# Factory-terminated fibre trunk with plug-in LC cassettes

## Who needs it, and why
Data-centre installers link patch panels in two racks. Terminating fibre on site is slow and easily soiled. They want a tested cable with a cassette at each end that pushes into the panel, ready for patch cords.

## What it must do
- Carry twelve single-mode links, with six duplex LC ports (IEC 61754-20) per end.
- Lose at most 0.7 dB over 3 m, both end joints included.
- Survive 500 matings per port.
- Let the factory replace any connector twice without disturbing the other eleven.
- Keep ports covered until use, and show if a cassette has been opened.

## What it must fit
- Panel bay, fixed: body 106 mm wide and 22 mm high, entering from the rear up to a front lip. Side lugs stand 103.6 mm apart, 5 to 15 mm above the bay's floor, front faces 42 mm behind the lip. Bays adjoin on all sides.
- Stiff length behind the lip: 200 mm at most.
- Cable run: 8 mm thick at most.
- Removal by hand, without tools or moving neighbours, under 20 N per finger.

## Loads and surroundings
- 100 N pull on the cable of a latched cassette; neither pull nor twist may reach the glass.
- 50 N brief sideways knock where the cable leaves.
- 40 N when plugging a duplex cord; 20 N sideways on a cord.
- Indoors, −10 to +60 °C. Structural plastics UL 94 V-0.

## Business
- 10,000 trunks a year, made to length; 3 m leads.
- Factory cost: €150 at most for 3 m. One bad connector must not scrap a trunk.

The designer's answer:

## What the brief loads, and where

The glass must carry nothing, so every force needs another path to the panel.

- **Cable pull, 100 N:** cable yarn, anchor, shell, then two panel latches at 50 N each.
- **Sideways knock, 50 N:** it acts at the end of the cable joint, 24.8 mm outside the middle of the neck's end wall. A cradle 12.7 mm inside the same point answers with 50 × 24.8 / 12.7 = 98 N, and the wall takes 148 N.
- **Plugging, 40 N:** adapter, shell, latches.

The width is fixed and the bays adjoin, so nothing may stand out at the sides or top. Ports go in front, the cable leaves through a narrow neck behind, and the fibres fan out between.

## Choices that set the layout

| Question | Chosen | Alternative, and why it loses |
|---|---|---|
| Cable run | One 6.5 mm ribbon cable | Twelve 2 mm cords pack to 4.03 × 2 = 8.1 mm, over the limit before any wrap |
| Ports | Six separate duplex adapters | Ports moulded into the shell need cores from front and rear, and one bad port scraps the shell |
| Panel hold | A spring latch each side | A top latch has no room under the next bay; thumbscrews would have only 5.8 mm beside the outer adapter seats |
| Cable hold | Yarn crimped to a metal anchor | A jacket clamped between the shells can creep, and the fibres then take the pull |
| Refit length | One loose turn per fibre on a 15 mm hub | A 30 mm hub makes the cassette too long |

## A spare turn for every fibre

I allow 23 mm of fibre per refit, so each fibre must store 46 mm.

Take the 30 mm hub first. To give back 46 mm, its turn must lie 46 / 2π = 7.3 mm further out, about 75 mm across. Connectors take 36 mm in front, the anchor 15 mm behind, and a 30 mm bend from the anchor into the turn another 23 mm. That makes 149 mm, or 212 mm with a 63 mm strain relief.

Bend-tolerant G.657.A1 fibre is rated at 0.25 dB for ten turns of 15 mm radius at 1550 nm, so one turn in each cassette costs about 0.05 dB. The turn is laid in bends of 17 or 18 mm in plan, stretched around the hub. A closed turn measures 2π × 17 + 49 = 156 mm loose, and about 98 mm tight on the hub. Allowing for the run in and out, I expect about 55 mm back.

The hub rises to 0.2 mm below the roof, so no turn slips over it. The two sides' tubes turn in opposite directions, one set low and one high.

## Six adapters from one moulding

Each adapter is two identical halves welded back to back. Two tongues and two grooves on each half meet their opposites when one half is turned round. One tool then makes all 240,000 halves a year, which serves the cost aim.

The ports grow from 4.60 mm at the floor to 4.76 mm at the catch, around a 4.47 mm plug. Zirconia split sleeves align the ferrules and suit 500 matings. Each floats in a 1.75 mm bore behind 1.4 mm lips.

Flanges sit between ribs in both shells. At 40 N they bear on about 21 mm², or 1.9 MPa. A key in the base enters a notch in the lower flange, so an adapter fits one way up only.

## Latches that a rearward pull closes

Each arm is 2.6 mm thick, 9.2 mm high and 20.7 mm long from root to shoulder. Passing a lug bends it 1.2 mm, a root strain of about 1.5 × 2.6 × 1.2 / 20.7² = 1.1%.

A cable pull compresses the arm. With I = 12 mm⁴ after draft and E = 2,400 MPa, it buckles near π² × 2,400 × 12 / (4 × 20.7²) = 166 N, against 50 N. The lug presses outside the arm's middle, so the pull also bends it outward, into the lug.

A finger pad lies behind each shoulder. Releasing takes about 8 N, by the same beam sum. A fence stops the pad after the shoulder has moved about 1.6 mm.

The sides, arms included, stand 0.4 mm inside the lugs, because warm plastic outgrows a steel panel. To leave the arms their swing, the cover's walls beside them are 1.1 mm thick; at 1.4 mm the arms would run into them by about 0.15 mm.

## Holding the cable without squeezing the ribbon

A copper band crimps the yarn onto a grooved brass anchor and grips the jacket. The anchor's tail backs the jacket from inside, so the crimp does not reach the ribbon. A 12 mm hexagon bears on the neck's end wall over about 78 mm², or 1.3 MPa at 100 N. Cheeks on its flats stop twist.

## Materials and processes

| Piece | Material | Process | What it asks of the shape |
|---|---|---|---|
| Base, cover (20,000 each) | PC-ABS V0, tough and warm enough for 60 °C | Injection moulding | Draft, 1.6 mm walls; no base floor under the latches; a slide for the cover's hooks |
| Adapter half (240,000) | PBT-GF30 V0, stiff and stable | Moulding, drilling, ultrasonic welding | Sleeve seats cored small and drilled, because the finished wall is only 0.6 mm |
| Dust plug (240,000) | PP, flexible and cheap | Injection moulding | Parting through leaves and grip; a slide for the cup |
| Anchor (20,000) | Brass C360 | Turning from hexagon bar | Stock hexagon, two drilled bores |
| Crimp band (20,000) | Soft copper | Turning from tube, crimping | Even wall, room for yarn |

Bought: cable, LC connectors, split sleeves, fan-out tubes, 2.2 × 9.5 mm screws, epoxy, heat-shrink and labels.

## Order of assembly

1. Drop two sleeves into an adapter half, add the other half and weld.
2. Thread heat-shrink and band onto the cable. Feed the ribbon through the anchor, tighten the yarn and crimp.
3. Slide a tube over each fibre, pot the tubes in the anchor and shrink the sleeve.
4. Fit and polish the connectors. Refit any bad one from its stored turn.
5. Click the connectors into the adapters. Lay adapters, anchor and turns in the base.
6. Snap on the cover by its seven hooks and drive four screws from below.
7. Repeat at the other end, test, then fit plugs and labels.

## Check against the brief

| Target | Verdict |
|---|---|
| Six duplex LC ports per end | Met: 6 × 2 = 12 ports, one for each of the cable's fibres |
| 0.7 dB over 3 m | To be tested; the stored turns use about 0.05 dB |
| 500 matings | To be tested |
| Two refits per connector | Length met: about 55 mm stored, 46 mm needed if the fibre is cut at the housing's rear, not behind the boot. To be tested: whether a tube can be drawn tight without disturbing the turns that lie on it |
| Ports covered, opening visible | 24 plugs cover the 24 ports, but PP plugs lose grip with time; if they work loose in storage, their leaves need more bow. To be tested: that grip, and whether the two labels over each cassette's seam can be peeled off and put back unseen. Plain polyester tends to lift off whole, so they are of tamper-evident polyester, made to leave a mark when peeled |
| Panel bay | Met on nominal sizes: 106 × 22 mm, shoulders 41.7 mm behind the front, 1.2 mm catch. Between the lugs the sides are 102.8 mm apart, with draft 102.87 mm at most. At 60 °C this width grows by 102.87 × 0.00007 × 40 = 0.29 mm, a steel panel only by 0.05 mm. That leaves 103.6 − 102.87 − 0.29 + 0.05 = 0.49 mm, and I allow ±0.3 mm for moulding. Sides 103.4 mm apart would bind |
| Stiff length 200 mm | Met: 179 mm |
| Cable run 8 mm | Met: 6.5 mm, and 6.9 mm over the cable label |
| Release by hand under 20 N | To be tested; about 8 N calculated. With neighbours in place a fingertip has only 2 × (53 − 48) = 10 mm between the pads; if that is too tight, the pads must move inward |
| 100 N pull, no twist on the glass | To be tested; the sums above leave margin at the latches and end wall, but the crimp's hold on the yarn still needs a pull test |
| 50 N knock | To be tested; I estimate 27 MPa in the cover's roof |
| 40 N plugging | To be tested; 1.9 MPa at the flanges |
| 20 N sideways on a cord | To be tested; the seam may open about 0.3 mm |
| −10 to +60 °C | To be tested, also whether the rails still slide in a warm bay. After draft they are 105.7 mm wide and grow by 0.3 mm to 106.0 mm; moulded 0.3 mm too wide they would jam in a 106 mm bay, so they must first be narrowed by that much. The sides clear the lugs by the sum above |
| V-0 structural plastics | To be confirmed: V-0 grades are specified for shells and adapters, but the rating must hold at their thinnest walls, 0.9 and 0.6 mm |
| €150 | Not costed; parts and labour must be added up before release. Served by identical adapter halves, bought connectors and refits instead of scrap |

The trade-offs I accept:

- A lasting side pull on the cable should stay below about 25 N, because the cover's roof would creep.
- The sleeve seats need 480,000 drilled holes a year.
- PP plugs left in unused ports are not V-0.
- The shell has no gasket, which suits clean rooms only.
- A trunk damaged in service is replaced whole on site; if only a connector is bad, the factory can refit it.

design.py (build123d, millimetres) builds the pieces and their assembly, and ends with product, the parts list, where each made piece names the folder of its shop programs. Its other words: bodies: what moves as one, the first standing still; joins: how the copies of a body hold; joints: a tree, each at 0 in the pose drawn; holds_by: the pair that keeps a setting, or hand, or load; loose: taken away before the rest moves; flexible: thin and springy; stops: copies that meet at the end of a range; cables: drawn only; order: each copy with the way it comes from, and how far; show: about six seconds of the product at work; set: formed after fitting; in_place: wound, tied or threaded where it sits; limbs: a latch, tab or flap that bends as part of its piece; yearly: how many are made in a year; spec: the ratings, loads, sizes and flows of such a product; tools: tool points with their payload.

FILE: design.py
"""Twelve-fibre trunk cable with a cassette of six duplex LC adapters at each end."""
from math import asin, atan2, ceil, copysign, cos, degrees, dist, pi, radians, sin, tan

from build123d import *


# Shell: the ports face -y, the seam lies at half height
WIDTH, LENGTH = 106, 116
HEIGHT = 22
SEAM = HEIGHT / 2
WALL, RIB, EDGE_R, ROOT_R, PLAY = 1.6, 1.1, 1, 0.5, 0.2
DRAFT, FINE_DRAFT = 1, 0.5
CORNER_X, CORNER_Y = 50, 3.5
RAIL_END, RAIL_STEP = 41.7, 3.7
SHOULDER_ANGLE, SHOULDER_TOP, SHOULDER_END, SHOULDER_R = 40, 81.5, 54.8, 28
NECK_W, NECK_R = 27, 2.5
GUARD_X, GUARD_Y, GUARD_T = 48, 52.8, 1.8
FINGER_X = 46  # between floor and roof the guard is cut back to here
CROWN_H, CROWN_X, CROWN_Y, CROWN_STEP, CROWN_R, CREASE_Y = 0.6, 49.5, 40, 8, 28, 23.5
ROOF = HEIGHT - CROWN_H - SEAM  # base and cover are measured from the seam
CEILING, FLOOR = ROOF - WALL, WALL - SEAM

CATCH_H, CATCH_FACE, RAMP_L, PAD_END = 1.6, 2.2, 10, 51.3
ARM_ROOT, ARM_KNEE, ARM_T, ARM_H, PAD_T, PAD_TOP = 21, 39, 2.6, 9.2, 1.6, 8
BAY_KNEE, BAY_X, FENCE_X, FENCE_Y, FENCE_KNEE, FENCE_T = 25.5, 41.3, 46.2, 33.5, 42.5, 1.1
SKIRT_T, SKIRT_X, SKIRT_END = 1.1, 46.5, 35
LATCH_SWING = 5.3  # until the pad meets the fence behind it
SIDE_X = WIDTH / 2 - CATCH_H  # 0.4 inside the panel's lugs, for warmth and moulding tolerance

# What holds the shells together
HOOK_Y = WALL + PLAY  # behind the front wall
HOOK_W, HOOK_T, BARB, BARB_Z, BARB_L = 3, 1.5, 0.6, -7, 2
SCREW_D, SCREW_L, HEAD_D, HEAD_H, PILOT_D, CLEAR_D, RECESS_D = 2.2, 9.5, 4.2, 1.83, 1.85, 2.6, 4.8
SCREW_Y, NECK_X, NECK_Y, POST_D, SOCKET_D = 28.5, 8.2, 102.5, 4.6, 7.8
HEAD_Z, POST_Z, SOCKET_Z, SOCKET_LEAD = -8.2, -6.4, -4.4, 0.5  # seats of the screw's head and of the cover's post, rim of the socket

# The fan-out: each tube stores a loose turn round a hub; drawn tight on it, the bend-tolerant fibre keeps BEND_R and has given length for two new connectors
HORN_R, GUIDE_ANGLES, GUIDE_TOP, PIN_XS, PIN_W = 30, (3, 40), 6, (24, 31, 38), 1.6
BEND_R, HUB_Y, HUB_T = 15, 63, 0.9
LOOP_R, LOOP_X, LOOP_Y = 17, 11, 55  # the turn as laid: its bends, and the centre of either end
LAYER, LEAD_L, RETURN, LAND_L = 5, 30, (125, 225), 18  # the two sides' turns lie so far under and over the boots; lengths along a tube in which it changes height

# LC adapter to IEC 61754-20; y runs outward from the optical plane, z from the ferrule's axis
ADAPTERS, PITCH, PROUD = 6, 16.25, 1.8
ADAPTER_W = 12.9
ADAPTER_H, HALF_L, AXIS_H, SEAT_W, SEAT_H = 9.4, 13.35, 3.4, 13.2, 9.5
DUPLEX, PORT, PORT_MOUTH, PORT_FLOOR, CATCH_Y = 6.25, 4.6, 4.82, 1.1, 9.9  # 4.6 to 4.76 from floor to catch, then lead-in
EAR_TOP, KEY_W, KEY_TOP, WINDOW_L = 3.35, 2.6, 4.9, 2.2
HOLDER_D, HOLDER_L, HOLDER_BORE, LIP_D, LIP_L, LIP_LEAD = 2.97, 4.05, 1.75, 1.4, 0.5, 0.2
CORED_D = 1.35  # the holder's bore as moulded
FLANGE_H, FLANGE_L, FLANGE_LEAD, NOTCH_W = 1.5, 2, 0.4, 1.6
TONGUE_X, TONGUE_Z, WELD_W, WELD_T, WELD_DEPTH = 3.15, 4.85, 2.8, 0.9, 1.1  # from the middle of the weld face; sizes of a groove
SHEAR, SHEAR_L, TIP_PLAY, TIP_L = 0.2, 0.5, 0.01, 0.3  # a tongue's step, which melts, and its tip, which locates
SLEEVE_D, SLEEVE_BORE, SLEEVE_L, SLEEVE_SLIT = 1.62, 1.25, 6.8, 0.2
OPTICAL_Y = HALF_L - PROUD
AXIS_Z = SEAM - ADAPTER_H / 2 + AXIS_H
ADAPTER_XS = [(i - (ADAPTERS - 1) / 2) * PITCH for i in range(ADAPTERS)]
COMB_Y = FLANGE_L + PLAY + RIB / 2  # from the optical plane
SEAT_X = ADAPTER_XS[-1] + SEAT_W / 2
PORT_XS = [x + s * DUPLEX / 2 for x in ADAPTER_XS for s in (-1, 1)]
SCREWS = [(side * x, y) for x, y in ((2 * PITCH, SCREW_Y), (NECK_X, NECK_Y)) for side in (-1, 1)]

# LC connector to IEC 61754-20, behind-the-wall length
FRAME, FRAME_R, FRAME_L, NOSE_BORE, NOSE_TO_CATCH, EARS_W = 4.47, 0.4, 12.1, 3.1, 8.6, 4.3
FERRULE_D, FERRULE_L, FERRULE_TO_CATCH = 1.249, 6.4, 10.4  # unmated
LEVER_W, LEVER_T, LEVER_L, LEVER_ANGLE, EARS_L = 2.3, 0.7, 14, 10, 1.5
REAR_D, REAR_L, BOOT_D, BOOT_TIP, BOOT_L, FIBRE_D = 3.8, 3, 3.4, 1.6, 8, 0.9
NOSE_Y = CATCH_Y - NOSE_TO_CATCH
BOOT_Y = NOSE_Y + FRAME_L + REAR_L

# Dust plug
PLUG_W, PLUG_OUT, WAIST_W, WAIST_R = 5.4, 8, 4, 7
PLUG_TRAVEL = 20
COLLAR_T, GRIP_T = 1, 1.6
BODY_W, BODY_L, CUP_D, CUP_L, CUP_FLOOR, FIN_T, FIN_L = 4.5, 11, 3.05, 2, 0.8, 1, 3
LEAF_T, BOW, BOW_FLAT = 0.7, 0.32, 0.8  # the leaves are bowed 0.2 further than the port is wide, each side

# Cable anchor and strain relief
CABLE_D, SHRINK_T, SHRINK_L = 6.5, 0.6, 63
BAND_WIDE_L, BAND_STEP, BAND_L = 10, 2, 24
BAND_T, BAND_SLACK, BAND_BITE, BELL = 1, 0.4, 0.3, 0.4  # wall, room before crimping, squeeze on the jacket, mouth
ANCHOR_D, ANCHOR_BORE, HEX_AF, HEX_L, NOSE_L, BREAK = 7.5, 5, 12, 4, 9, 0.3
TAIL_D, TAIL_BORE, TAIL_L, TUBES_Z, DRILL_POINT = 5, 3.4, 13.5, 9, 140  # the fan-out tubes end on a step at TUBES_Z
GROOVES, GROOVE_W, GROOVE_DEPTH, GROOVE_PITCH = 3, 1.1, 0.3, 2.5
SPIGOT_L = WALL + 2 * PLAY + BAND_WIDE_L
GROOVE_ZS = [SPIGOT_L - (i + 1) * GROOVE_PITCH for i in range(GROOVES)]
HEX_Y = LENGTH - WALL - PLAY  # the face that takes the pull
NOSE_Z = -HEX_L - NOSE_L
FAN_Y = HEX_Y + NOSE_Z + BREAK  # where the tubes leave the potting
HORN_X = ANCHOR_BORE / 2 + HORN_R

# Labels, and the lie of the coil
LABEL_W, LABEL_L, LABEL_T, LABEL_TOP, LABEL_X = 19, 25, 0.1, 8, 32.3
SPAN, COIL_Y, COIL_A, COIL_B, TURNS, TAG_TURN = 280, 191, 116.5, 123.5, 3, 0.113
CROSSING, RISE, FALL = (0.23, 0.45), (0.15, 0.28), (0.42, 0.55)  # parts of a turn, where the inner end leaves
CENTRES = (-SPAN / 2, SPAN / 2)

UPRIGHT = (Align.CENTER, Align.CENTER, Align.MIN)
LEAN, FINE_LEAN = tan(radians(DRAFT)), tan(radians(FINE_DRAFT))


def shoulder(x=None, y=None):
    """The point of the right shoulder's slope that has this x or this y."""
    slope = tan(radians(SHOULDER_ANGLE))
    return (x, SHOULDER_TOP - (x - NECK_W / 2) * slope) if y is None else (NECK_W / 2 + (SHOULDER_TOP - y) / slope, y)


def both_sides(points):
    return points + [(-x, y) for x, y in reversed(points) if x]


def funnel(side):
    """A plan that runs up the given side to the shoulder, and on round the neck."""
    with BuildSketch() as plan:
        Polygon(*both_sides([(CORNER_X, 0), *side, (NECK_W / 2, SHOULDER_TOP), (NECK_W / 2, LENGTH)]), align=None)
        fillet(plan.vertices().group_by(Axis.Y)[-2], SHOULDER_R)
        fillet(plan.vertices().group_by(Axis.Y)[-1], NECK_R)
    return plan.sketch


def outer_plan():
    return funnel([(WIDTH / 2, CORNER_Y), (WIDTH / 2, RAIL_END), (WIDTH / 2 - RAIL_STEP, RAIL_END), shoulder(y=SHOULDER_END)])


def bay_side(wall):
    """The side of the tray behind the right latch, if its wall is so thick, from the arm's root to the shoulder."""
    grow = wall - FENCE_T
    return [(SIDE_X, ARM_ROOT), (SEAT_X + wall, ARM_ROOT), (SEAT_X + wall, BAY_KNEE), (FENCE_X + grow, FENCE_Y), (FENCE_X + grow, FENCE_KNEE), shoulder(x=BAY_X + grow)]


def inner_plan():
    return offset(funnel([(SIDE_X, 0), *bay_side(WALL)]), -WALL, kind=Kind.INTERSECTION)


def bay_plan():
    """The room beside the walls in which the latches swing, as far as the guards."""
    *side, (x, y) = bay_side(FENCE_T)
    end = FENCE_X + (x - FENCE_X) * (GUARD_Y - FENCE_KNEE) / (y - FENCE_KNEE)
    with BuildSketch() as plan:
        Polygon((SIDE_X, 0), (WIDTH, 0), (WIDTH, GUARD_Y + 2), (end, GUARD_Y), *reversed(side), align=None)
        mirror(about=Plane.YZ)
    return plan.sketch


def guard_bar(height, reach=GUARD_X):
    """The drafted rib across the shell whose ends are the guards."""
    with BuildPart() as bar:
        with BuildSketch(), Locations((0, GUARD_Y)):
            Rectangle(2 * reach, GUARD_T, align=(Align.CENTER, Align.MIN))
        extrude(amount=height - EDGE_R, taper=DRAFT)
    return bar.part


def guards(height):
    """Ears behind the latches' tips, in a half shell that stands up from its seam; between them a fingertip reaches the pad."""
    bar, top = guard_bar(height), height - EDGE_R - WALL
    with BuildPart() as ears:
        add(bar)
        with BuildSketch(Plane.XZ):
            Polygon((FINGER_X, 0), (WIDTH, 0), (WIDTH, top), (FINGER_X + top * LEAN, top), align=None)
            mirror(about=Plane.YZ)
        extrude(amount=-LENGTH, mode=Mode.SUBTRACT)
    return ears.part


def notches():
    """Seats of the adapters and the anchor, in a half shell that stands up from its seam."""
    with BuildPart() as seats:
        with BuildSketch(Plane.XZ):
            with GridLocations(PITCH, 0, ADAPTERS, 1):
                Trapezoid(SEAT_W, SEAT_H / 2, 90 - DRAFT, align=(Align.CENTER, Align.MIN))
        extrude(amount=-ARM_ROOT)
        with BuildSketch(Plane.XZ.offset(-LENGTH)):
            Circle((ANCHOR_D + PLAY) / 2)
        extrude(amount=WALL + HEX_L + NOSE_L)
    return seats.part


def half_shell(height):
    """What base and cover share, standing up from the seam: walls, plate, guards, adapter combs and anchor pocket."""
    outer, inner, seats, ears = outer_plan(), inner_plan(), notches(), guards(height)
    with BuildPart() as shell:
        extrude(outer, height, taper=DRAFT)
        fillet(shell.edges().group_by(Axis.Z)[-1], EDGE_R)
        add(ears)
        extrude(inner, height - WALL, taper=DRAFT, mode=Mode.SUBTRACT)
        fillet(shell.edges(Select.LAST).group_by(Axis.Z)[-1], ROOT_R)
        with BuildSketch():  # combs either side of the adapters' flanges and at their rear, then the anchor's pocket and cradle
            with Locations((0, OPTICAL_Y - COMB_Y), (0, OPTICAL_Y + COMB_Y), (0, ARM_ROOT - WALL + RIB / 2)):
                Rectangle(2 * SIDE_X - WALL, RIB)
            with Locations((0, HEX_Y - HEX_L - PLAY - RIB / 2), (0, NECK_Y)):
                Rectangle(NECK_W - WALL, RIB)
            with Locations((0, HEX_Y - HEX_L / 2)), GridLocations(HEX_AF + 2 * PLAY + RIB, 0, 2, 1):
                Rectangle(RIB, HEX_L + RIB)
        extrude(amount=height - WALL / 2, taper=-FINE_DRAFT)
        add(seats, mode=Mode.SUBTRACT)
    return shell.part


def latch_arm():
    """The right panel latch: spring arm, ramp, square catch and finger pad."""
    back, heel, toe = SIDE_X - ARM_T, WIDTH / 2 - CATCH_FACE, GUARD_X - PAD_T
    with BuildPart() as arm:
        for height in (PAD_TOP, -ARM_H):
            with BuildSketch():
                Polygon((back - ROOT_R, ARM_ROOT - ROOT_R), (SIDE_X, ARM_ROOT - ROOT_R), (SIDE_X, RAIL_END - RAMP_L), (WIDTH / 2, RAIL_END - 1), (WIDTH / 2, RAIL_END),
                        (heel, RAIL_END), (GUARD_X, PAD_END - 1), (GUARD_X, PAD_END), (toe + 0.3, PAD_END), (toe, PAD_END - 0.8), (back, ARM_KNEE),
                        (back, ARM_ROOT + 2 * ROOT_R), align=None)
            extrude(amount=height, taper=FINE_DRAFT)
        with BuildSketch(Plane.YZ):  # the springing length stays below the seam, so that it bends evenly
            Polygon((0, 0), (RAIL_END - RAMP_L, 0), (RAIL_END - RAMP_L + SEAM, SEAM), (0, SEAM), align=None)
        extrude(amount=WIDTH, mode=Mode.SUBTRACT)
    return arm.part


def underside_openings():
    """Windows for the cover's barbs, and the recesses and holes of the screws, all open downward."""
    with BuildPart() as openings:
        with BuildSketch(Plane.XY.offset(-SEAM)), Locations((0, WALL / 2)):
            with GridLocations(PITCH, 0, ADAPTERS + 1, 1):
                Rectangle(HOOK_W + 2 * PLAY, WALL + 4 * PLAY)
            with GridLocations(2 * SIDE_X, 0, 2, 1):  # the outer two run out at the corners
                Rectangle(2 * HOOK_W, WALL + 4 * PLAY)
        extrude(amount=SEAM + BARB_Z + PLAY / 2, taper=DRAFT)
        with Locations(*[(x, y, -SEAM) for x, y in SCREWS]):
            Cylinder(RECESS_D / 2, SEAM + HEAD_Z, align=UPRIGHT)
            Cylinder(CLEAR_D / 2, SEAM + POST_Z, align=UPRIGHT)
    return openings.part


def fibre_guides():
    """A horn at the anchor's nose, pins up the shoulders that keep the tubes off the seam while the cover goes on, and the hub of the stored turns."""
    centre, (start, end) = (HORN_X, FAN_Y), GUIDE_ANGLES
    pins = [Location((*shoulder(x=pin), 0), -SHOULDER_ANGLE) * Pos(0, -WALL - PLAY / 2 - RIB) for pin in PIN_XS]
    with BuildPart() as guides:
        with BuildSketch(Plane.XY.offset(GUIDE_TOP)):
            SlotArc(CenterArc(centre, HORN_R - RIB / 2, 180 + start, end - start, mode=Mode.PRIVATE), RIB)
        extrude(amount=FLOOR - GUIDE_TOP - PLAY, taper=-FINE_DRAFT)
        for depth, height, taper in ((RIB, GUIDE_TOP, FINE_DRAFT), (RIB + 2 * PLAY, FLOOR - PLAY, -FINE_DRAFT)):
            with BuildSketch(), Locations(*pins):
                Rectangle(PIN_W, depth, align=(Align.CENTER, Align.MIN))
            extrude(amount=height, taper=taper)
        mirror(about=Plane.YZ)
        with Locations((0, HUB_Y, FLOOR)):  # it runs up to the cover's roof, so that no turn slips over it
            rise = CEILING - PLAY - FLOOR
            Cone(BEND_R + rise * LEAN, BEND_R, rise, align=UPRIGHT)
            Cone(BEND_R - HUB_T - rise * LEAN, BEND_R - HUB_T, rise, align=UPRIGHT, mode=Mode.SUBTRACT)
    return guides.part


def make_base():
    """Lower shell: the tray in which the fibres fan out, with the two panel latches."""
    shell, bays, inner, arm, guides, openings = half_shell(SEAM), bay_plan(), inner_plan(), latch_arm(), fibre_guides(), underside_openings()
    arms = [arm, arm.mirror(Plane.YZ)]
    with BuildPart() as base:
        add(shell)
        extrude(bays, SEAM, taper=-FINE_DRAFT, mode=Mode.SUBTRACT)
        with BuildSketch(), Locations((0, ARM_ROOT)):  # room for the cover's skirts
            Rectangle(WIDTH, FENCE_Y - ARM_ROOT, align=(Align.CENTER, Align.MIN))
        extrude(amount=-FLOOR, taper=FINE_DRAFT, mode=Mode.SUBTRACT)
        mirror(about=Plane.XY, mode=Mode.REPLACE)
        add(arms)
        with BuildSketch(), Locations((0, ARM_ROOT - RIB)):  # the wall is as thick as the arm as far as the next comb
            with GridLocations(2 * (SIDE_X - ARM_T) + WALL, 0, 2, 1):
                Rectangle(WALL, ARM_ROOT - RIB - OPTICAL_Y - COMB_Y, align=(Align.CENTER, Align.MAX))
        extrude(amount=FLOOR - PLAY, taper=-FINE_DRAFT)
        with BuildSketch():  # beside the outer tubes the walls run on up to the cover's roof as fences, which also stop the latches
            with Locations((0, FENCE_Y)):
                Rectangle(WIDTH, GUARD_Y - FENCE_Y - PLAY, align=(Align.CENTER, Align.MIN))
            add([bays, inner], mode=Mode.SUBTRACT)
        extrude(amount=CEILING - PLAY, taper=FINE_DRAFT)
        add(guides)
        with BuildSketch(Plane.XY.offset(-SEAT_H / 2)):  # keys take the adapters one way up only
            with Locations((0, OPTICAL_Y)), GridLocations(PITCH, 0, ADAPTERS, 1):
                Rectangle(RIB, 2 * COMB_Y)
        extrude(amount=FLOOR + SEAT_H / 2, taper=-FINE_DRAFT)
        with Locations(*[(x, y, FLOOR) for x, y in SCREWS]):  # sockets that locate the cover's posts
            Cone(SOCKET_D / 2 + (SOCKET_Z - FLOOR) * LEAN, SOCKET_D / 2, SOCKET_Z - FLOOR, align=UPRIGHT)
        with Locations(*[(x, y, POST_Z) for x, y in SCREWS]):
            seat = (POST_D + PLAY) / 2
            Cone(seat, seat - POST_Z * LEAN, -POST_Z, align=UPRIGHT, mode=Mode.SUBTRACT)
            Cone(seat - SOCKET_LEAD, seat + SOCKET_LEAD, SOCKET_Z - POST_Z, align=UPRIGHT, mode=Mode.SUBTRACT)
        with Locations(*[(x, y, SOCKET_Z) for x, y in SCREWS]):  # the lead-in's mouth runs on up through the cradle rib
            Cone(seat + SOCKET_LEAD, seat + SOCKET_LEAD - SOCKET_Z * LEAN, -SOCKET_Z, align=UPRIGHT, mode=Mode.SUBTRACT)
        add(openings, mode=Mode.SUBTRACT)
    return base.part


def crown():
    """The low panel on the cover, which runs down toward the ports."""
    inner_x = CROWN_X - CROWN_STEP
    with BuildPart() as panel:
        with BuildSketch() as plan:
            Polygon(*both_sides([(CROWN_X, EDGE_R + 0.5), (CROWN_X, CROWN_Y), (inner_x, CROWN_Y), (0, CROWN_Y + inner_x * tan(radians(SHOULDER_ANGLE)))]), align=None)
            fillet(plan.vertices().sort_by(Axis.Y)[-1], CROWN_R)
        extrude(amount=CROWN_H, taper=45)
        split(bisect_by=Plane((0, CREASE_Y, CROWN_H), z_dir=(0, -CROWN_H, CREASE_Y)), keep=Keep.BOTTOM)
    return panel.part


def hooks():
    """Snap hooks that hang from the cover's front wall either side of each adapter, barbs forward."""
    tip, clear = BARB_Z - BARB_L, SIDE_X - WALL - PLAY
    with BuildPart() as part:
        with BuildSketch(Plane.YZ):
            Polygon((HOOK_Y + HOOK_T + 0.2, CEILING), (WALL / 2, CEILING), (WALL / 2, 0), (HOOK_Y, 0), (HOOK_Y, BARB_Z), (HOOK_Y - BARB, BARB_Z),
                    (HOOK_Y - BARB, BARB_Z - 0.4), (HOOK_Y + 0.2, tip), (HOOK_Y + HOOK_T, tip), align=None)
        extrude(amount=WIDTH / 2, both=True)
        with BuildSketch(Plane.XZ):
            with Locations((0, CEILING)), GridLocations(PITCH, 0, ADAPTERS + 1, 1):
                Trapezoid(HOOK_W, CEILING - FLOOR, 90 - FINE_DRAFT, rotation=180, align=(Align.CENTER, Align.MIN))
            Polygon(*both_sides([(clear + FLOOR * LEAN, FLOOR), (clear, 0), (SIDE_X, 0), (SIDE_X, CEILING)]), align=None, mode=Mode.INTERSECT)
        extrude(amount=-ARM_ROOT, mode=Mode.INTERSECT)
    return part.part


def rail_room():
    """Under the cover's rails: room for the latches and for the base's fences."""
    with BuildPart() as room:
        with BuildSketch():
            Polygon(*both_sides([(0, ARM_ROOT), (SIDE_X, ARM_ROOT), (SIDE_X, 0), (WIDTH, 0), (WIDTH, GUARD_Y), (0, GUARD_Y)]), align=None)
        extrude(amount=CEILING, taper=FINE_DRAFT)
    return room.part


def skirts():
    """Beside the outer connectors the cover's walls run down to the base's floor, and lap the fences on the outside."""
    with BuildPart() as part:
        for start, height, taper in ((ARM_ROOT - ROOT_R, CEILING, -FINE_DRAFT), (ARM_ROOT + PLAY, FLOOR + PLAY, FINE_DRAFT)):
            inside = [(SEAT_X, start), (SEAT_X, BAY_KNEE), (SKIRT_X, SKIRT_END)]
            with BuildSketch():
                Polygon(*[(x + SKIRT_T, y) for x, y in inside], *reversed(inside), align=None)
            extrude(amount=height, taper=taper)
        mirror(about=Plane.YZ)
    return part.part


def make_cover():
    """Upper shell, whose rails guide the cassette in its panel."""
    shell, room, sides, panel, snaps = half_shell(ROOF), rail_room(), skirts(), crown(), hooks()
    with BuildPart() as cover:
        add(shell)
        add(room, mode=Mode.SUBTRACT)
        with Locations((0, 0, ROOF)):
            add(panel)
        add([sides, snaps])
        with Locations(*[(x, y, POST_Z) for x, y in SCREWS]):  # screw posts
            rise = CEILING - POST_Z
            Cone(POST_D / 2, POST_D / 2 + rise * FINE_LEAN, rise, align=UPRIGHT)
            Cone(PILOT_D / 2, PILOT_D / 2 - rise * FINE_LEAN, rise, align=UPRIGHT, mode=Mode.SUBTRACT)
    return cover.part


def across(y):
    """A sketch plane across the ports at y, with x to the right and z up; a negative amount extrudes outward."""
    return Plane.XZ.offset(-y)


def adapter_windows():
    """Windows whose outer edges are the catches for a plug's ears."""
    with BuildPart() as windows:
        with BuildSketch(Plane.XY.offset(EAR_TOP)):
            with Locations((0, CATCH_Y - WINDOW_L / 2)), GridLocations(DUPLEX, 0, 2, 1):
                Rectangle(PORT_MOUTH, WINDOW_L)
        extrude(amount=ADAPTER_H)
    return windows.part

def lc_port():
    """The room of one port: square round the plug's frame, higher for its ears from the window outward, and a keyway for its latch."""
    with BuildPart() as port:
        for start, ears in ((PORT_FLOOR, 0), (CATCH_Y - WINDOW_L, EAR_TOP - PORT / 2)):
            for y in (start, HALF_L):
                size = PORT + (PORT_MOUTH - PORT) * (y - PORT_FLOOR) / (HALF_L - PORT_FLOOR)
                with BuildSketch(across(y)), Locations((0, -size / 2)):
                    Rectangle(size, size + ears, align=(Align.CENTER, Align.MIN))
            loft(ruled=True)
        with BuildSketch(across(PORT_FLOOR)):
            Rectangle(KEY_W, KEY_TOP, align=(Align.CENTER, Align.MIN))
        extrude(amount=PORT_FLOOR - HALF_L, taper=-FINE_DRAFT)
    return port.part


def sleeve_holder(bore):
    """The tube that holds the split sleeve behind a lip, with lead-ins for the ferrule and the plug's nose."""
    seat, point = HOLDER_L - LIP_L, max(bore - LIP_D, 0) / 2 / tan(radians(59))
    with BuildPart() as holder:
        with BuildSketch():
            Polygon((bore / 2, 0), (bore / 2, seat), (LIP_D / 2, seat + point), (LIP_D / 2, HOLDER_L - LIP_LEAD), (LIP_D / 2 + LIP_LEAD, HOLDER_L),
                    (HOLDER_D / 2 - LIP_LEAD, HOLDER_L), (HOLDER_D / 2, HOLDER_L - LIP_LEAD), (HOLDER_D / 2, 0), align=None)
        revolve(axis=Axis.Y)
    return holder.part


def weld_places(side):
    """Tongues (side 1) and grooves (side -1) lie over the flanges, on which the horn and the nest bear."""
    return [(side * TONGUE_X, ADAPTER_H / 2 - AXIS_H + z) for z in (-TONGUE_Z, TONGUE_Z)]


def make_adapter_half(bore=HOLDER_BORE):
    """LC adapter, IEC 61754-20: two alike are welded back to back. The tongues are drawn as moulded: their steps melt into the bottoms
    of the grooves until the flat faces meet. The cored sleeve holders are drilled to size"""
    windows, port, holder, middle = adapter_windows(), lc_port(), sleeve_holder(bore), (0, ADAPTER_H / 2 - AXIS_H)
    with BuildPart() as half:
        with BuildSketch(across(0)), Locations(middle):  # flanges; the lower is notched for the base's key
            Rectangle(ADAPTER_W - 2, ADAPTER_H + 2 * FLANGE_H)
            with Locations((0, -ADAPTER_H / 2)):
                Rectangle(NOTCH_W, 2 * FLANGE_H, mode=Mode.SUBTRACT)
        extrude(amount=-FLANGE_L)
        chamfer([edge for edge in half.edges().group_by(Axis.Y)[-1] if abs(edge.center().Z - middle[1]) > ADAPTER_H / 2 + FLANGE_H / 2], FLANGE_LEAD)
        with BuildSketch(across(0)), Locations(middle):
            RectangleRounded(ADAPTER_W, ADAPTER_H, 0.4)
        extrude(amount=-HALF_L, taper=FINE_DRAFT)
        with GridLocations(DUPLEX, 0, 2, 1):
            add(port, mode=Mode.SUBTRACT)
            Cylinder(bore / 2, 2 * HOLDER_L, rotation=(90, 0, 0), mode=Mode.SUBTRACT)
            add(holder)
        add(windows, mode=Mode.SUBTRACT)
        for step, length in ((SHEAR, SHEAR_L), (-TIP_PLAY, SHEAR_L + TIP_L)):  # shear joints
            with BuildSketch(across(0)), Locations(*weld_places(1)):
                SlotOverall(WELD_W + 2 * step, WELD_T + 2 * step)
            extrude(amount=length)
        with BuildSketch(across(0)), Locations(*weld_places(-1)):
            SlotOverall(WELD_W, WELD_T)
        extrude(amount=-WELD_DEPTH, mode=Mode.SUBTRACT)
    return half.part


def make_split_sleeve():
    with BuildPart() as sleeve:
        with BuildSketch(across(0)):
            Circle(SLEEVE_D / 2)
            Circle(SLEEVE_BORE / 2, mode=Mode.SUBTRACT)
            Rectangle(SLEEVE_SLIT, SLEEVE_D, align=(Align.CENTER, Align.MIN), mode=Mode.SUBTRACT)
        extrude(amount=SLEEVE_L / 2, both=True)
    return sleeve.part


def make_connector_housing():
    """LC plug, IEC 61754-20. Its latch is drawn stiff, and the ferrule's spring inside is left out"""
    rise = tan(radians(LEVER_ANGLE))
    with BuildPart() as housing:
        with BuildSketch(across(NOSE_Y)):
            RectangleRounded(FRAME, FRAME, FRAME_R)
        extrude(amount=-FRAME_L)
        with BuildSketch(across(BOOT_Y)):
            Circle(REAR_D / 2)
        extrude(amount=REAR_L)
        for start, end, width in ((NOSE_Y + 0.5, NOSE_Y + LEVER_L, LEVER_W), (CATCH_Y - EARS_L, CATCH_Y, EARS_W)):
            low, high = (EAR_TOP + (y - CATCH_Y) * rise for y in (start, end))
            with BuildSketch(Plane.YZ):
                Polygon((start, low), (end, high), (end, high + LEVER_T), (start, low + LEVER_T), align=None)
            extrude(amount=width / 2, both=True)
        for d, end in ((NOSE_BORE, HOLDER_L + 0.4), (FERRULE_D, CATCH_Y - FERRULE_TO_CATCH + FERRULE_L)):
            with BuildSketch(across(0)):
                Circle(d / 2)
            extrude(amount=-end, mode=Mode.SUBTRACT)
    return housing.part


def make_ferrule():
    with BuildPart() as ferrule:
        with BuildSketch(across(CATCH_Y - FERRULE_TO_CATCH)):
            Circle(FERRULE_D / 2)
        extrude(amount=-FERRULE_L)
        chamfer(ferrule.edges().sort_by(Axis.Y)[0], 0.2)
    return ferrule.part


def make_connector_boot():
    with BuildPart() as boot:
        with BuildSketch():
            Polygon((FIBRE_D / 2, BOOT_Y), (BOOT_D / 2, BOOT_Y), (BOOT_D / 2, BOOT_Y + 2), (BOOT_TIP / 2, BOOT_Y + BOOT_L), (FIBRE_D / 2, BOOT_Y + BOOT_L), align=None)
        revolve(axis=Axis.Y)
    return boot.part


def make_dust_plug():
    """For an LC port: the collar shuts the mouth; two bowed leaves, which point up from it, press on the port's sides and carry a cup that caps the sleeve holder."""
    x, span = BODY_W / 2, BODY_L - CUP_L - CUP_FLOOR
    leaf = [(x, 0), (x + BOW, (span - BOW_FLAT) / 2), (x + BOW, (span + BOW_FLAT) / 2), (x, span)]
    with BuildPart() as plug:
        with BuildSketch(Plane.XZ):
            Polygon(*leaf, (x, BODY_L), (0, BODY_L), (0, span), *[(u - LEAF_T, z) for u, z in reversed(leaf)], align=None)
            mirror(about=Plane.YZ)
        extrude(amount=BODY_W / 2, both=True)
        with Locations((0, 0, BODY_L - CUP_L)):
            Cylinder(CUP_D / 2, CUP_L, align=UPRIGHT, mode=Mode.SUBTRACT)
        with BuildSketch(Plane.YZ):  # a fin fills the mouth from its floor to the keyway's roof
            Polygon((-PORT / 2, 0), (KEY_TOP, 0), (KEY_TOP, FIN_L - 1), (KEY_TOP - 1, FIN_L), (-x, FIN_L), align=None)
        extrude(amount=FIN_T / 2, both=True)
        with BuildSketch(), Locations((0, -PLUG_W / 2)):  # the collar also covers the keyway
            RectangleRounded(PLUG_W, PLUG_W / 2 + KEY_TOP + 0.4, 0.5, align=(Align.CENTER, Align.MIN))
        extrude(amount=-COLLAR_T)
        with BuildSketch(Plane.XY.offset(-COLLAR_T)):
            RectangleRounded(PLUG_W - 0.2, GRIP_T, 0.5)
        extrude(amount=COLLAR_T - PLUG_OUT, taper=DRAFT)
        with BuildSketch(Plane.XZ), Locations((0, -(COLLAR_T + PLUG_OUT) / 2)), GridLocations(WAIST_W + 2 * WAIST_R, 0, 2, 1):  # the grip's waist
            Circle(WAIST_R)
        extrude(amount=GRIP_T, both=True, mode=Mode.SUBTRACT)
    return plug.part


def tube_seat():
    """The step in the anchor's bore, as the drill's point leaves it."""
    return [(ANCHOR_BORE / 2, TUBES_Z), (TAIL_BORE / 2, TUBES_Z + (ANCHOR_BORE - TAIL_BORE) / 2 / tan(radians(DRILL_POINT / 2)))]


def make_anchor():
    """Its origin lies on the hexagon's bearing face; the spigot points up, and ends in a tail that backs the jacket under the crimp."""
    end = SPIGOT_L + TAIL_L
    corners = [(ANCHOR_BORE / 2, NOSE_Z), (ANCHOR_D / 2, NOSE_Z), (ANCHOR_D / 2, SPIGOT_L), (TAIL_D / 2, SPIGOT_L), (TAIL_D / 2, end), (TAIL_BORE / 2, end)]
    with BuildPart() as anchor:
        with BuildSketch(Plane.XZ) as section:
            Polygon(*corners, *reversed(tube_seat()), align=None)
            chamfer([v for v in section.vertices() if v.Y in (NOSE_Z, end) or (v.X, v.Y) == corners[2]], BREAK)
            with Locations(*[(ANCHOR_D / 2, z) for z in GROOVE_ZS]):  # the yarn is pressed into these
                Rectangle(2 * GROOVE_DEPTH, GROOVE_W, align=(Align.CENTER, Align.MIN), mode=Mode.SUBTRACT)
        revolve(axis=Axis.Z)
        with BuildSketch():
            RegularPolygon(HEX_AF / 2, 6, major_radius=False)
            Circle(ANCHOR_D / 2, mode=Mode.SUBTRACT)
        extrude(amount=-HEX_L)
    return anchor.part


def band_sizes(crimped):
    """Bore and outside of the band's wide and narrow ends; crimping keeps the section's area."""
    ends = [(d, d - bite, d + 2 * BAND_T) for d, bite in ((ANCHOR_D, 0), (CABLE_D, BAND_BITE))]
    return [(bore, out) if crimped else (d + BAND_SLACK, round(((d + BAND_SLACK) ** 2 + out ** 2 - bore ** 2) ** 0.5, 1)) for d, bore, out in ends]


def make_crimp_band(crimped=True):
    """The wide end presses the cable's yarn into the anchor's grooves, the narrow end grips the jacket. The yarn is left out"""
    (wide_bore, wide), (narrow_bore, narrow) = band_sizes(crimped)
    with BuildPart() as band:
        with BuildSketch(Plane.XZ):
            Polygon((wide_bore / 2, BELL), (wide_bore / 2 + BELL, 0), (wide / 2, 0), (wide / 2, BAND_WIDE_L), (narrow / 2, BAND_WIDE_L + BAND_STEP), (narrow / 2, BAND_L),
                    (narrow_bore / 2 + BELL, BAND_L), (narrow_bore / 2, BAND_L - BELL), (narrow_bore / 2, BAND_WIDE_L + BREAK), (wide_bore / 2, BAND_WIDE_L), align=None)
        revolve(axis=Axis.Z)
    return band.part


def make_screw():
    """Pan-head screw for plastics; the origin lies under the head."""
    r = SCREW_D / 2
    with BuildPart() as screw:
        with BuildSketch(Plane.XZ):
            Polygon((0, -SCREW_L), (0.2, -SCREW_L), (r, 0.8 * SCREW_D - SCREW_L), (r, 0), (HEAD_D / 2, 0), (HEAD_D / 2, 1), (1.4, HEAD_H), (0, HEAD_H), align=None)
        revolve(axis=Axis.Z)
        with BuildSketch(Plane.XY.offset(HEAD_H)), PolarLocations(0, 2, angular_range=180):
            Rectangle(SCREW_D, 0.5)
        extrude(amount=-1, mode=Mode.SUBTRACT)
    return screw.part


def make_potting():
    """Resin that holds the fan-out tubes in the anchor's bore."""
    with BuildPart() as potting:
        with Locations((0, 0, NOSE_Z + BREAK)):
            Cylinder(ANCHOR_BORE / 2, TUBES_Z - NOSE_Z - BREAK, align=UPRIGHT)
    return potting.part


def make_shrink_sleeve():
    """As shrunk over the crimp band and the jacket."""
    wide, narrow, jacket = ANCHOR_D / 2 + BAND_T, CABLE_D / 2 + BAND_T, CABLE_D / 2
    inside = [(wide, 0), (wide, BAND_WIDE_L), (narrow, BAND_WIDE_L + BAND_STEP), (narrow, BAND_L), (jacket, BAND_L + 1.5), (jacket, SHRINK_L)]
    with BuildPart() as sleeve:
        with BuildSketch(Plane.XZ):
            Polygon(*[(r + SHRINK_T, z) for r, z in inside], *reversed(inside), align=None)
        revolve(axis=Axis.Z)
    return sleeve.part


def make_seal_label():
    """Folded over the cover's edge and down across the seam; x points out of the wall, the origin lies on the seam."""
    drop = LABEL_L - LABEL_TOP - ROOF
    with BuildPart() as label:
        for grow, mode in ((LABEL_T, Mode.ADD), (0, Mode.SUBTRACT)):
            with BuildSketch(Plane.XZ) as section:
                Polygon((-LABEL_TOP, -drop), (grow - drop * LEAN, -drop), (grow, 0), (grow - (ROOF + grow) * LEAN, ROOF + grow), (-LABEL_TOP, ROOF + grow), align=None)
                fillet(section.vertices().group_by(Axis.Y)[-1].sort_by(Axis.X)[-1], EDGE_R + grow)
            extrude(amount=LABEL_W / 2, both=True, mode=mode)
    return label.part


def make_cable_label():
    """Wrapped round the outer turn of the coil; the cable runs along y."""
    bend = COIL_A + TURNS * CABLE_D
    with BuildPart() as label:
        with BuildSketch(Plane.XZ):
            Circle(CABLE_D / 2 + 2 * LABEL_T)
            Circle(CABLE_D / 2, mode=Mode.SUBTRACT)
        revolve(axis=Axis((bend, 0, 0), (0, 0, -1)), revolution_arc=degrees(LABEL_L / bend))
    return label.part


def coil_point(turn):
    """A point of the trunk, which winds inward clockwise from the left; its last quarter turn leaves under the others."""
    lap, part = divmod(turn, 1)

    def ease(start, end):
        t = min(max((part - start) / (end - start), 0), 1)
        return t * t * (3 - 2 * t)
    lane, lift = (TURNS - lap - ease(*CROSSING), ease(*RISE) - ease(*FALL)) if lap < TURNS else (TURNS * ease(*CROSSING), 0)
    angle = radians(180 - 360 * turn)
    return Vector((COIL_A + lane * CABLE_D) * cos(angle), COIL_Y + (COIL_B + lane * CABLE_D) * sin(angle), (lift + 0.5) * CABLE_D + 2 * LABEL_T)


def coil_heading(turn):
    return (coil_point(turn + 0.001) - coil_point(turn - 0.001)).normalized()


def trunk():
    """From one anchor through its sleeve, round the coil, to the other. The jacket runs on over each anchor's tail"""
    ys = (HEX_Y + SPIGOT_L + TAIL_L, LENGTH + PLAY + SHRINK_L)
    coil = [(coil_point(TAG_TURN + k / 24), coil_heading(TAG_TURN + k / 24)) for k in range(24 * TURNS + 8)]
    return [((-SPAN / 2, y, SEAM), (0, 1, 0)) for y in ys] + coil + [((SPAN / 2, y, SEAM), (0, -1, 0)) for y in reversed(ys)]


def fibre_plan(k, step=6):
    """Points and headings of the k-th tube on the right: along the horn, round both ends of the turn, behind the hub and down to its boot."""
    lane, port = k // 3, PORT_XS[ADAPTERS + k]
    loop, last = -LOOP_R - lane, copysign(LOOP_R, LOOP_R - port)  # the radius of a clockwise bend is negative
    bends = [(HORN_X, FAN_Y, HORN_X - 0.5 - lane), (LOOP_X, LOOP_Y, loop), (-LOOP_X, LOOP_Y, loop), (0, HUB_Y, loop), (port + last, OPTICAL_Y + BOOT_Y + BOOT_L, last)]
    straights = [atan2(v - y, u - x) - asin((s - r) / dist((x, y), (u, v))) for (x, y, r), (u, v, s) in zip(bends, bends[1:])]
    plan = []
    for (x, y, r), start, end in zip(bends, [-pi / 2, *straights], [*straights, -pi / 2]):
        sweep = (end - start) % copysign(2 * pi, r)
        steps = ceil(sweep * r / step)
        plan += [((x + r * sin(a), y - r * cos(a)), a) for a in (start + sweep * i / steps for i in range(steps + 1))]
    return plan


def fibre(centre, side, k):
    """A fan-out tube from the potting to the k-th connector from the middle. A side's six run two wide and three high; the right side's turn lies under the left side's."""
    plan, runs = fibre_plan(k), [0]
    for (p, _), (q, _) in zip(plan, plan[1:]):
        runs.append(runs[-1] + dist(p, q))

    def height(run):
        lead, back, land = (sin(pi / 2 * min(max((run - a) / (b - a), 0), 1)) ** 2 for a, b in ((0, LEAD_L), RETURN, (runs[-1] - LAND_L, runs[-1])))
        return SEAM + (AXIS_Z - SEAM) * lead - side * LAYER * (lead - back) + ((k + 1) % 3 - 1) * (1 - land)
    way = [((centre + side * x, y, height(run)), (side * cos(a), sin(a), height(run + 0.5) - height(run - 0.5))) for ((x, y), a), run in zip(plan, runs)]
    return way + [((centre + side * PORT_XS[ADAPTERS + k], OPTICAL_Y + BOOT_Y, AXIS_Z), (0, -1, 0))]


if __name__ == "__main__":
    base, cover, adapter_half, split_sleeve, dust_plug = make_base(), make_cover(), make_adapter_half(), make_split_sleeve(), make_dust_plug()
    housing, ferrule, boot = make_connector_housing(), make_ferrule(), make_connector_boot()
    anchor, crimp_band, potting, shrink_sleeve = make_anchor(), make_crimp_band(), make_potting(), make_shrink_sleeve()
    screw, seal_label, cable_label = make_screw(), make_seal_label(), make_cable_label()
    ports = [Pos(c + x, OPTICAL_Y, AXIS_Z) for c in CENTRES for x in PORT_XS]
    label_x, label_y = shoulder(x=LABEL_X)
    assembly = Compound(children=[
        *[Pos(c, 0, SEAM) * base for c in CENTRES],  # Base
        *[Pos(c, 0, SEAM) * cover for c in CENTRES],  # Cover
        *[Location((c + x, OPTICAL_Y, AXIS_Z), (0, 0, a)) * adapter_half for c in CENTRES for x in ADAPTER_XS for a in (180, 0)],  # Adapter half
        *[port * split_sleeve for port in ports],  # Split sleeve
        *[port * housing for port in ports],  # Connector housing
        *[port * ferrule for port in ports],  # Ferrule
        *[port * boot for port in ports],  # Connector boot
        *[port * Location((0, -HALF_L, 0), (-90, 0, 180)) * dust_plug for port in ports],  # Dust plug
        *[Location((c, HEX_Y, SEAM), (-90, 0, 90)) * anchor for c in CENTRES],  # Anchor
        *[Location((c, HEX_Y, SEAM), (-90, 0, 0)) * potting for c in CENTRES],  # Potting
        *[Location((c, LENGTH + PLAY, SEAM), (-90, 0, 0)) * crimp_band for c in CENTRES],  # Crimp band
        *[Location((c, LENGTH + PLAY, SEAM), (-90, 0, 0)) * shrink_sleeve for c in CENTRES],  # Shrink sleeve
        *[Location((c + x, y, SEAM + HEAD_Z), (180, 0, 0)) * screw for c in CENTRES for x, y in SCREWS],  # Screw
        *[Location((c + s * label_x, label_y, SEAM), (0, 0, 90 - s * SHOULDER_ANGLE)) * seal_label for c in CENTRES for s in (-1, 1)],  # Seal label
        Location(coil_point(TAG_TURN), (0, 0, -coil_heading(TAG_TURN).get_angle(Vector(0, 1, 0)))) * cable_label,  # Cable label-1
    ])


def adapter_steps(a):
    """Adapter a: sleeves between the halves, then two connectors into its rear."""
    pair = (2 * a - 1, 2 * a)
    return {"group": f"adapter {a}", "steps": [
        {"put": [f"Adapter half-{pair[0]}"]},
        {"put": [f"Split sleeve-{p}" for p in pair], "from": [0, 1, 0], "travel": 10},
        {"put": [f"Adapter half-{pair[1]}"], "from": [0, 1, 0], "travel": 10},
        *[{"put": [f"{name}-{p}" for name in CONNECTOR], "from": [0, 1, 0], "travel": 20} for p in pair]]}


def end_steps(end):
    """One cassette, from its cable joint to its labels. Sleeve and band are threaded on the cable first, the sleeve is shrunk in its place,
    the connectors are bonded to their fibres and polished first, and the tubes' turns are dropped over the hub before the cover goes on"""
    adapters = range((end - 1) * ADAPTERS + 1, end * ADAPTERS + 1)
    lean = radians(SHOULDER_ANGLE)
    return [
        {"group": f"anchor {end}", "steps": [
            {"put": [f"Anchor-{end}"]},
            {"put": [f"Crimp band-{end}"], "from": [0, 1, 0], "travel": 30},
            {"put": [f"Potting-{end}"], "in_place": "poured"},
            {"put": [f"Shrink sleeve-{end}"], "from": [0, 1, 0], "travel": 30}]},
        *[adapter_steps(a) for a in adapters],
        {"put": [f"Base-{end}"], "from": [0, 0, 1], "travel": 25},
        *[{"put": [f"@adapter {a}"], "from": [0, 0, 1], "travel": 25} for a in adapters],
        {"put": [f"@anchor {end}"], "from": [0, 0, 1], "travel": 25},
        {"put": [f"Cover-{end}"], "from": [0, 0, 1], "travel": 25},
        {"put": [f"Screw-{len(SCREWS) * end - k}" for k in range(len(SCREWS))], "from": [0, 0, -1], "travel": 15},
        *[{"put": [f"Seal label-{2 * end - (s < 0)}"], "from": [s * sin(lean), cos(lean), 1], "travel": 15} for s in (-1, 1)]]


CONNECTOR = ("Connector housing", "Ferrule", "Connector boot")
LC = "LC connector, single-mode, for 0.9 fibre, sprung ferrule 5.5 N, IEC 61754-20"
FIBRE = "single-mode fibre, ITU-T G.657.A1"
PORTS = [c + x for c in CENTRES for x in PORT_XS]
PLUGS = range(1, len(PORTS) + 1)
LATCHES = [(end, side) for end in (1, 2) for side in (-1, 1)]
LATCH_REACH = SIDE_X - FENCE_X - PLAY / 2
LATCH_NAMES = {(end, side): f"{'left' if side < 0 else 'right'} latch {end}" for end, side in LATCHES}

product = {
    "name": "Twelve-fibre LC cassette trunk cable",
    "yearly": 10000,
    "pieces": {
        "Base": {"folder": "base", "material": "PC-ABS V0", "finish": "#2c2d31 plastic"},
        "Cover": {"folder": "cover", "material": "PC-ABS V0", "finish": "#2c2d31 plastic"},
        "Adapter half": {"folder": "adapter_half", "material": "PBT-GF30 V0", "finish": "#2a62b4 plastic"},
        "Dust plug": {"folder": "dust_plug", "material": "PP", "finish": "#eeeef0 plastic", "flexible": True},
        "Anchor": {"folder": "anchor", "material": "brass C360", "finish": "brass"},
        "Crimp band": {"folder": "crimp_band", "material": "copper", "finish": "copper", "set": True},
        "Screw": {"bought": f"TAPPING {SCREW_D}x{SCREW_L}"},
        "Split sleeve": {"bought": "LC split alignment sleeve 1.25 x 6.8", "material": "zirconia ceramic", "finish": "white plastic", "grams": 0.03},
        "Connector housing": {"bought": LC, "material": "PEI", "finish": "#2a62b4 plastic", "grams": 0.8},
        "Ferrule": {"bought": LC, "material": "zirconia ceramic", "finish": "white plastic", "grams": 0.05},  # drawn fixed; a cord's ferrule pushes it back 0.5 on its spring
        "Connector boot": {"bought": LC, "material": "TPE", "finish": "white plastic", "grams": 0.05},
        "Potting": {"bought": "potting epoxy resin", "material": "epoxy", "finish": "#c89b48 plastic", "grams": 0.4},
        "Shrink sleeve": {"bought": "heat-shrink tube 12/4, adhesive-lined", "material": "polyolefin", "finish": "#3a3b3e plastic", "grams": 1.2},
        "Seal label": {"bought": "self-adhesive tamper-evident void polyester label 19 x 25", "material": "PET", "finish": "#e4e2e2 plastic", "grams": 0.07},
        "Cable label": {"bought": "wrap-round polyester cable label 25 wide", "material": "PET", "finish": "white plastic", "grams": 0.14},
    },
    "bodies": {"trunk": ["Base-1", "Base-2"], **{f"plug {p}": [f"Dust plug-{p}"] for p in PLUGS}},
    "joins": [
        *[[f"Adapter half-{p}", f"Adapter half-{p + 1}", "weld"] for p in PLUGS[::2]],  # ultrasonic
        *[[f"Connector housing-{p}", f"Adapter half-{p + p % 2}", "snap"] for p in PLUGS],
        *[[f"{a}-{end}", f"{b}-{end}", how] for end in (1, 2) for a, b, how in (
            ("Cover", "Base", "snap"), ("Crimp band", "Anchor", "crimp"), ("Potting", "Anchor", "glue"), ("Shrink sleeve", "Crimp band", "glue"))],
        *[[f"Seal label-{2 * end - (side < 0)}", f"{shell}-{end}", "glue"] for end, side in LATCHES for shell in ("Cover", "Base")],
    ],

    "joints": [{"name": f"pull {p}", "type": "slide", "on": "trunk", "moves": f"plug {p}", "axis": [0, -1, 0], "range": [0, PLUG_TRAVEL],
                "loose": True, "holds_by": [f"Dust plug-{p}", f"Adapter half-{p - 1 + p % 2}"], "at": [PORTS[p - 1], -PROUD, AXIS_Z]} for p in PLUGS],
    "limbs": [{"name": name, "of": f"Base-{end}", "axis": [0, 0, side], "range": [0, LATCH_SWING],
               "box": [[side * SIDE_X - LATCH_REACH, ARM_ROOT + ARM_T, FLOOR + PLAY / 2], [side * SIDE_X + LATCH_REACH, PAD_END + 0.5, CEILING]],
               "at": [CENTRES[end - 1] + side * (SIDE_X - ARM_T / 2), ARM_ROOT + ARM_T, SEAM]} for (end, side), name in LATCH_NAMES.items()],
    "stops": [{"joint": name, "at": LATCH_SWING, "between": [name, f"Base-{end}"]} for (end, side), name in LATCH_NAMES.items()],
    # The fibres run unbroken through anchor, potting and connectors
    "cables": [{"name": f"indoor ribbon cable, 12 x {FIBRE}", "d": CABLE_D, "finish": "#f7de0a plastic", "through": [["trunk", p, d] for p, d in trunk()]},
               *[{"name": f"fan-out tube on {FIBRE}", "d": FIBRE_D, "finish": "#f7de0a plastic", "through": [["trunk", p, d] for p, d in fibre(c, side, k)]}
                 for c in CENTRES for side in (-1, 1) for k in range(ADAPTERS)]],
    "order": [*end_steps(1), *end_steps(2), {"put": ["Cable label-1"], "in_place": "wound"},
              {"put": [f"Dust plug-{p}" for p in PLUGS], "from": [0, -1, 0], "travel": 15}],
    "show": [{"move": {name: LATCH_SWING for name in LATCH_NAMES.values()}, "seconds": 1},
             {"move": {name: 0 for name in LATCH_NAMES.values()}, "seconds": 0.5},
             {"move": {f"pull {p}": PLUG_TRAVEL for p in PLUGS[:len(PORT_XS)]}, "seconds": 1.5},
             {"move": {f"pull {p}": PLUG_TRAVEL for p in PLUGS[len(PORT_XS):]}, "seconds": 1.5},
             {"move": {f"pull {p}": 0 for p in PLUGS}, "seconds": 1.5}],
    "spec": {"mates": [["Adapter half-1", "LC adapter"]],
             "swap": {"pull": [0, 1, 0], "grip": "Base-1", "release": "left latch 1", "tools": False},  # both latches are squeezed together
             "watts": 0, "size": [SPAN + WIDTH, None, HEIGHT],
             "loads": [{"on": "Anchor-1", "newtons": 100, "way": [0, 1, 0]},  # pull on a latched cassette; for laying, the cable is gripped itself
                       {"on": "Crimp band-1", "newtons": 50, "way": [0, 0, 1], "at": [CENTRES[0], LENGTH + BAND_L, SEAM]},  # side pull or knock
                       {"on": "Adapter half-1", "newtons": 40, "way": [0, 1, 0]},  # plugging a duplex cord
                       *[{"on": f"Adapter half-{n}", "newtons": 20, "way": [0, 0, 1]} for n in (1, ADAPTERS - 1)]]},  # side pull on an outer and a middle cord
}
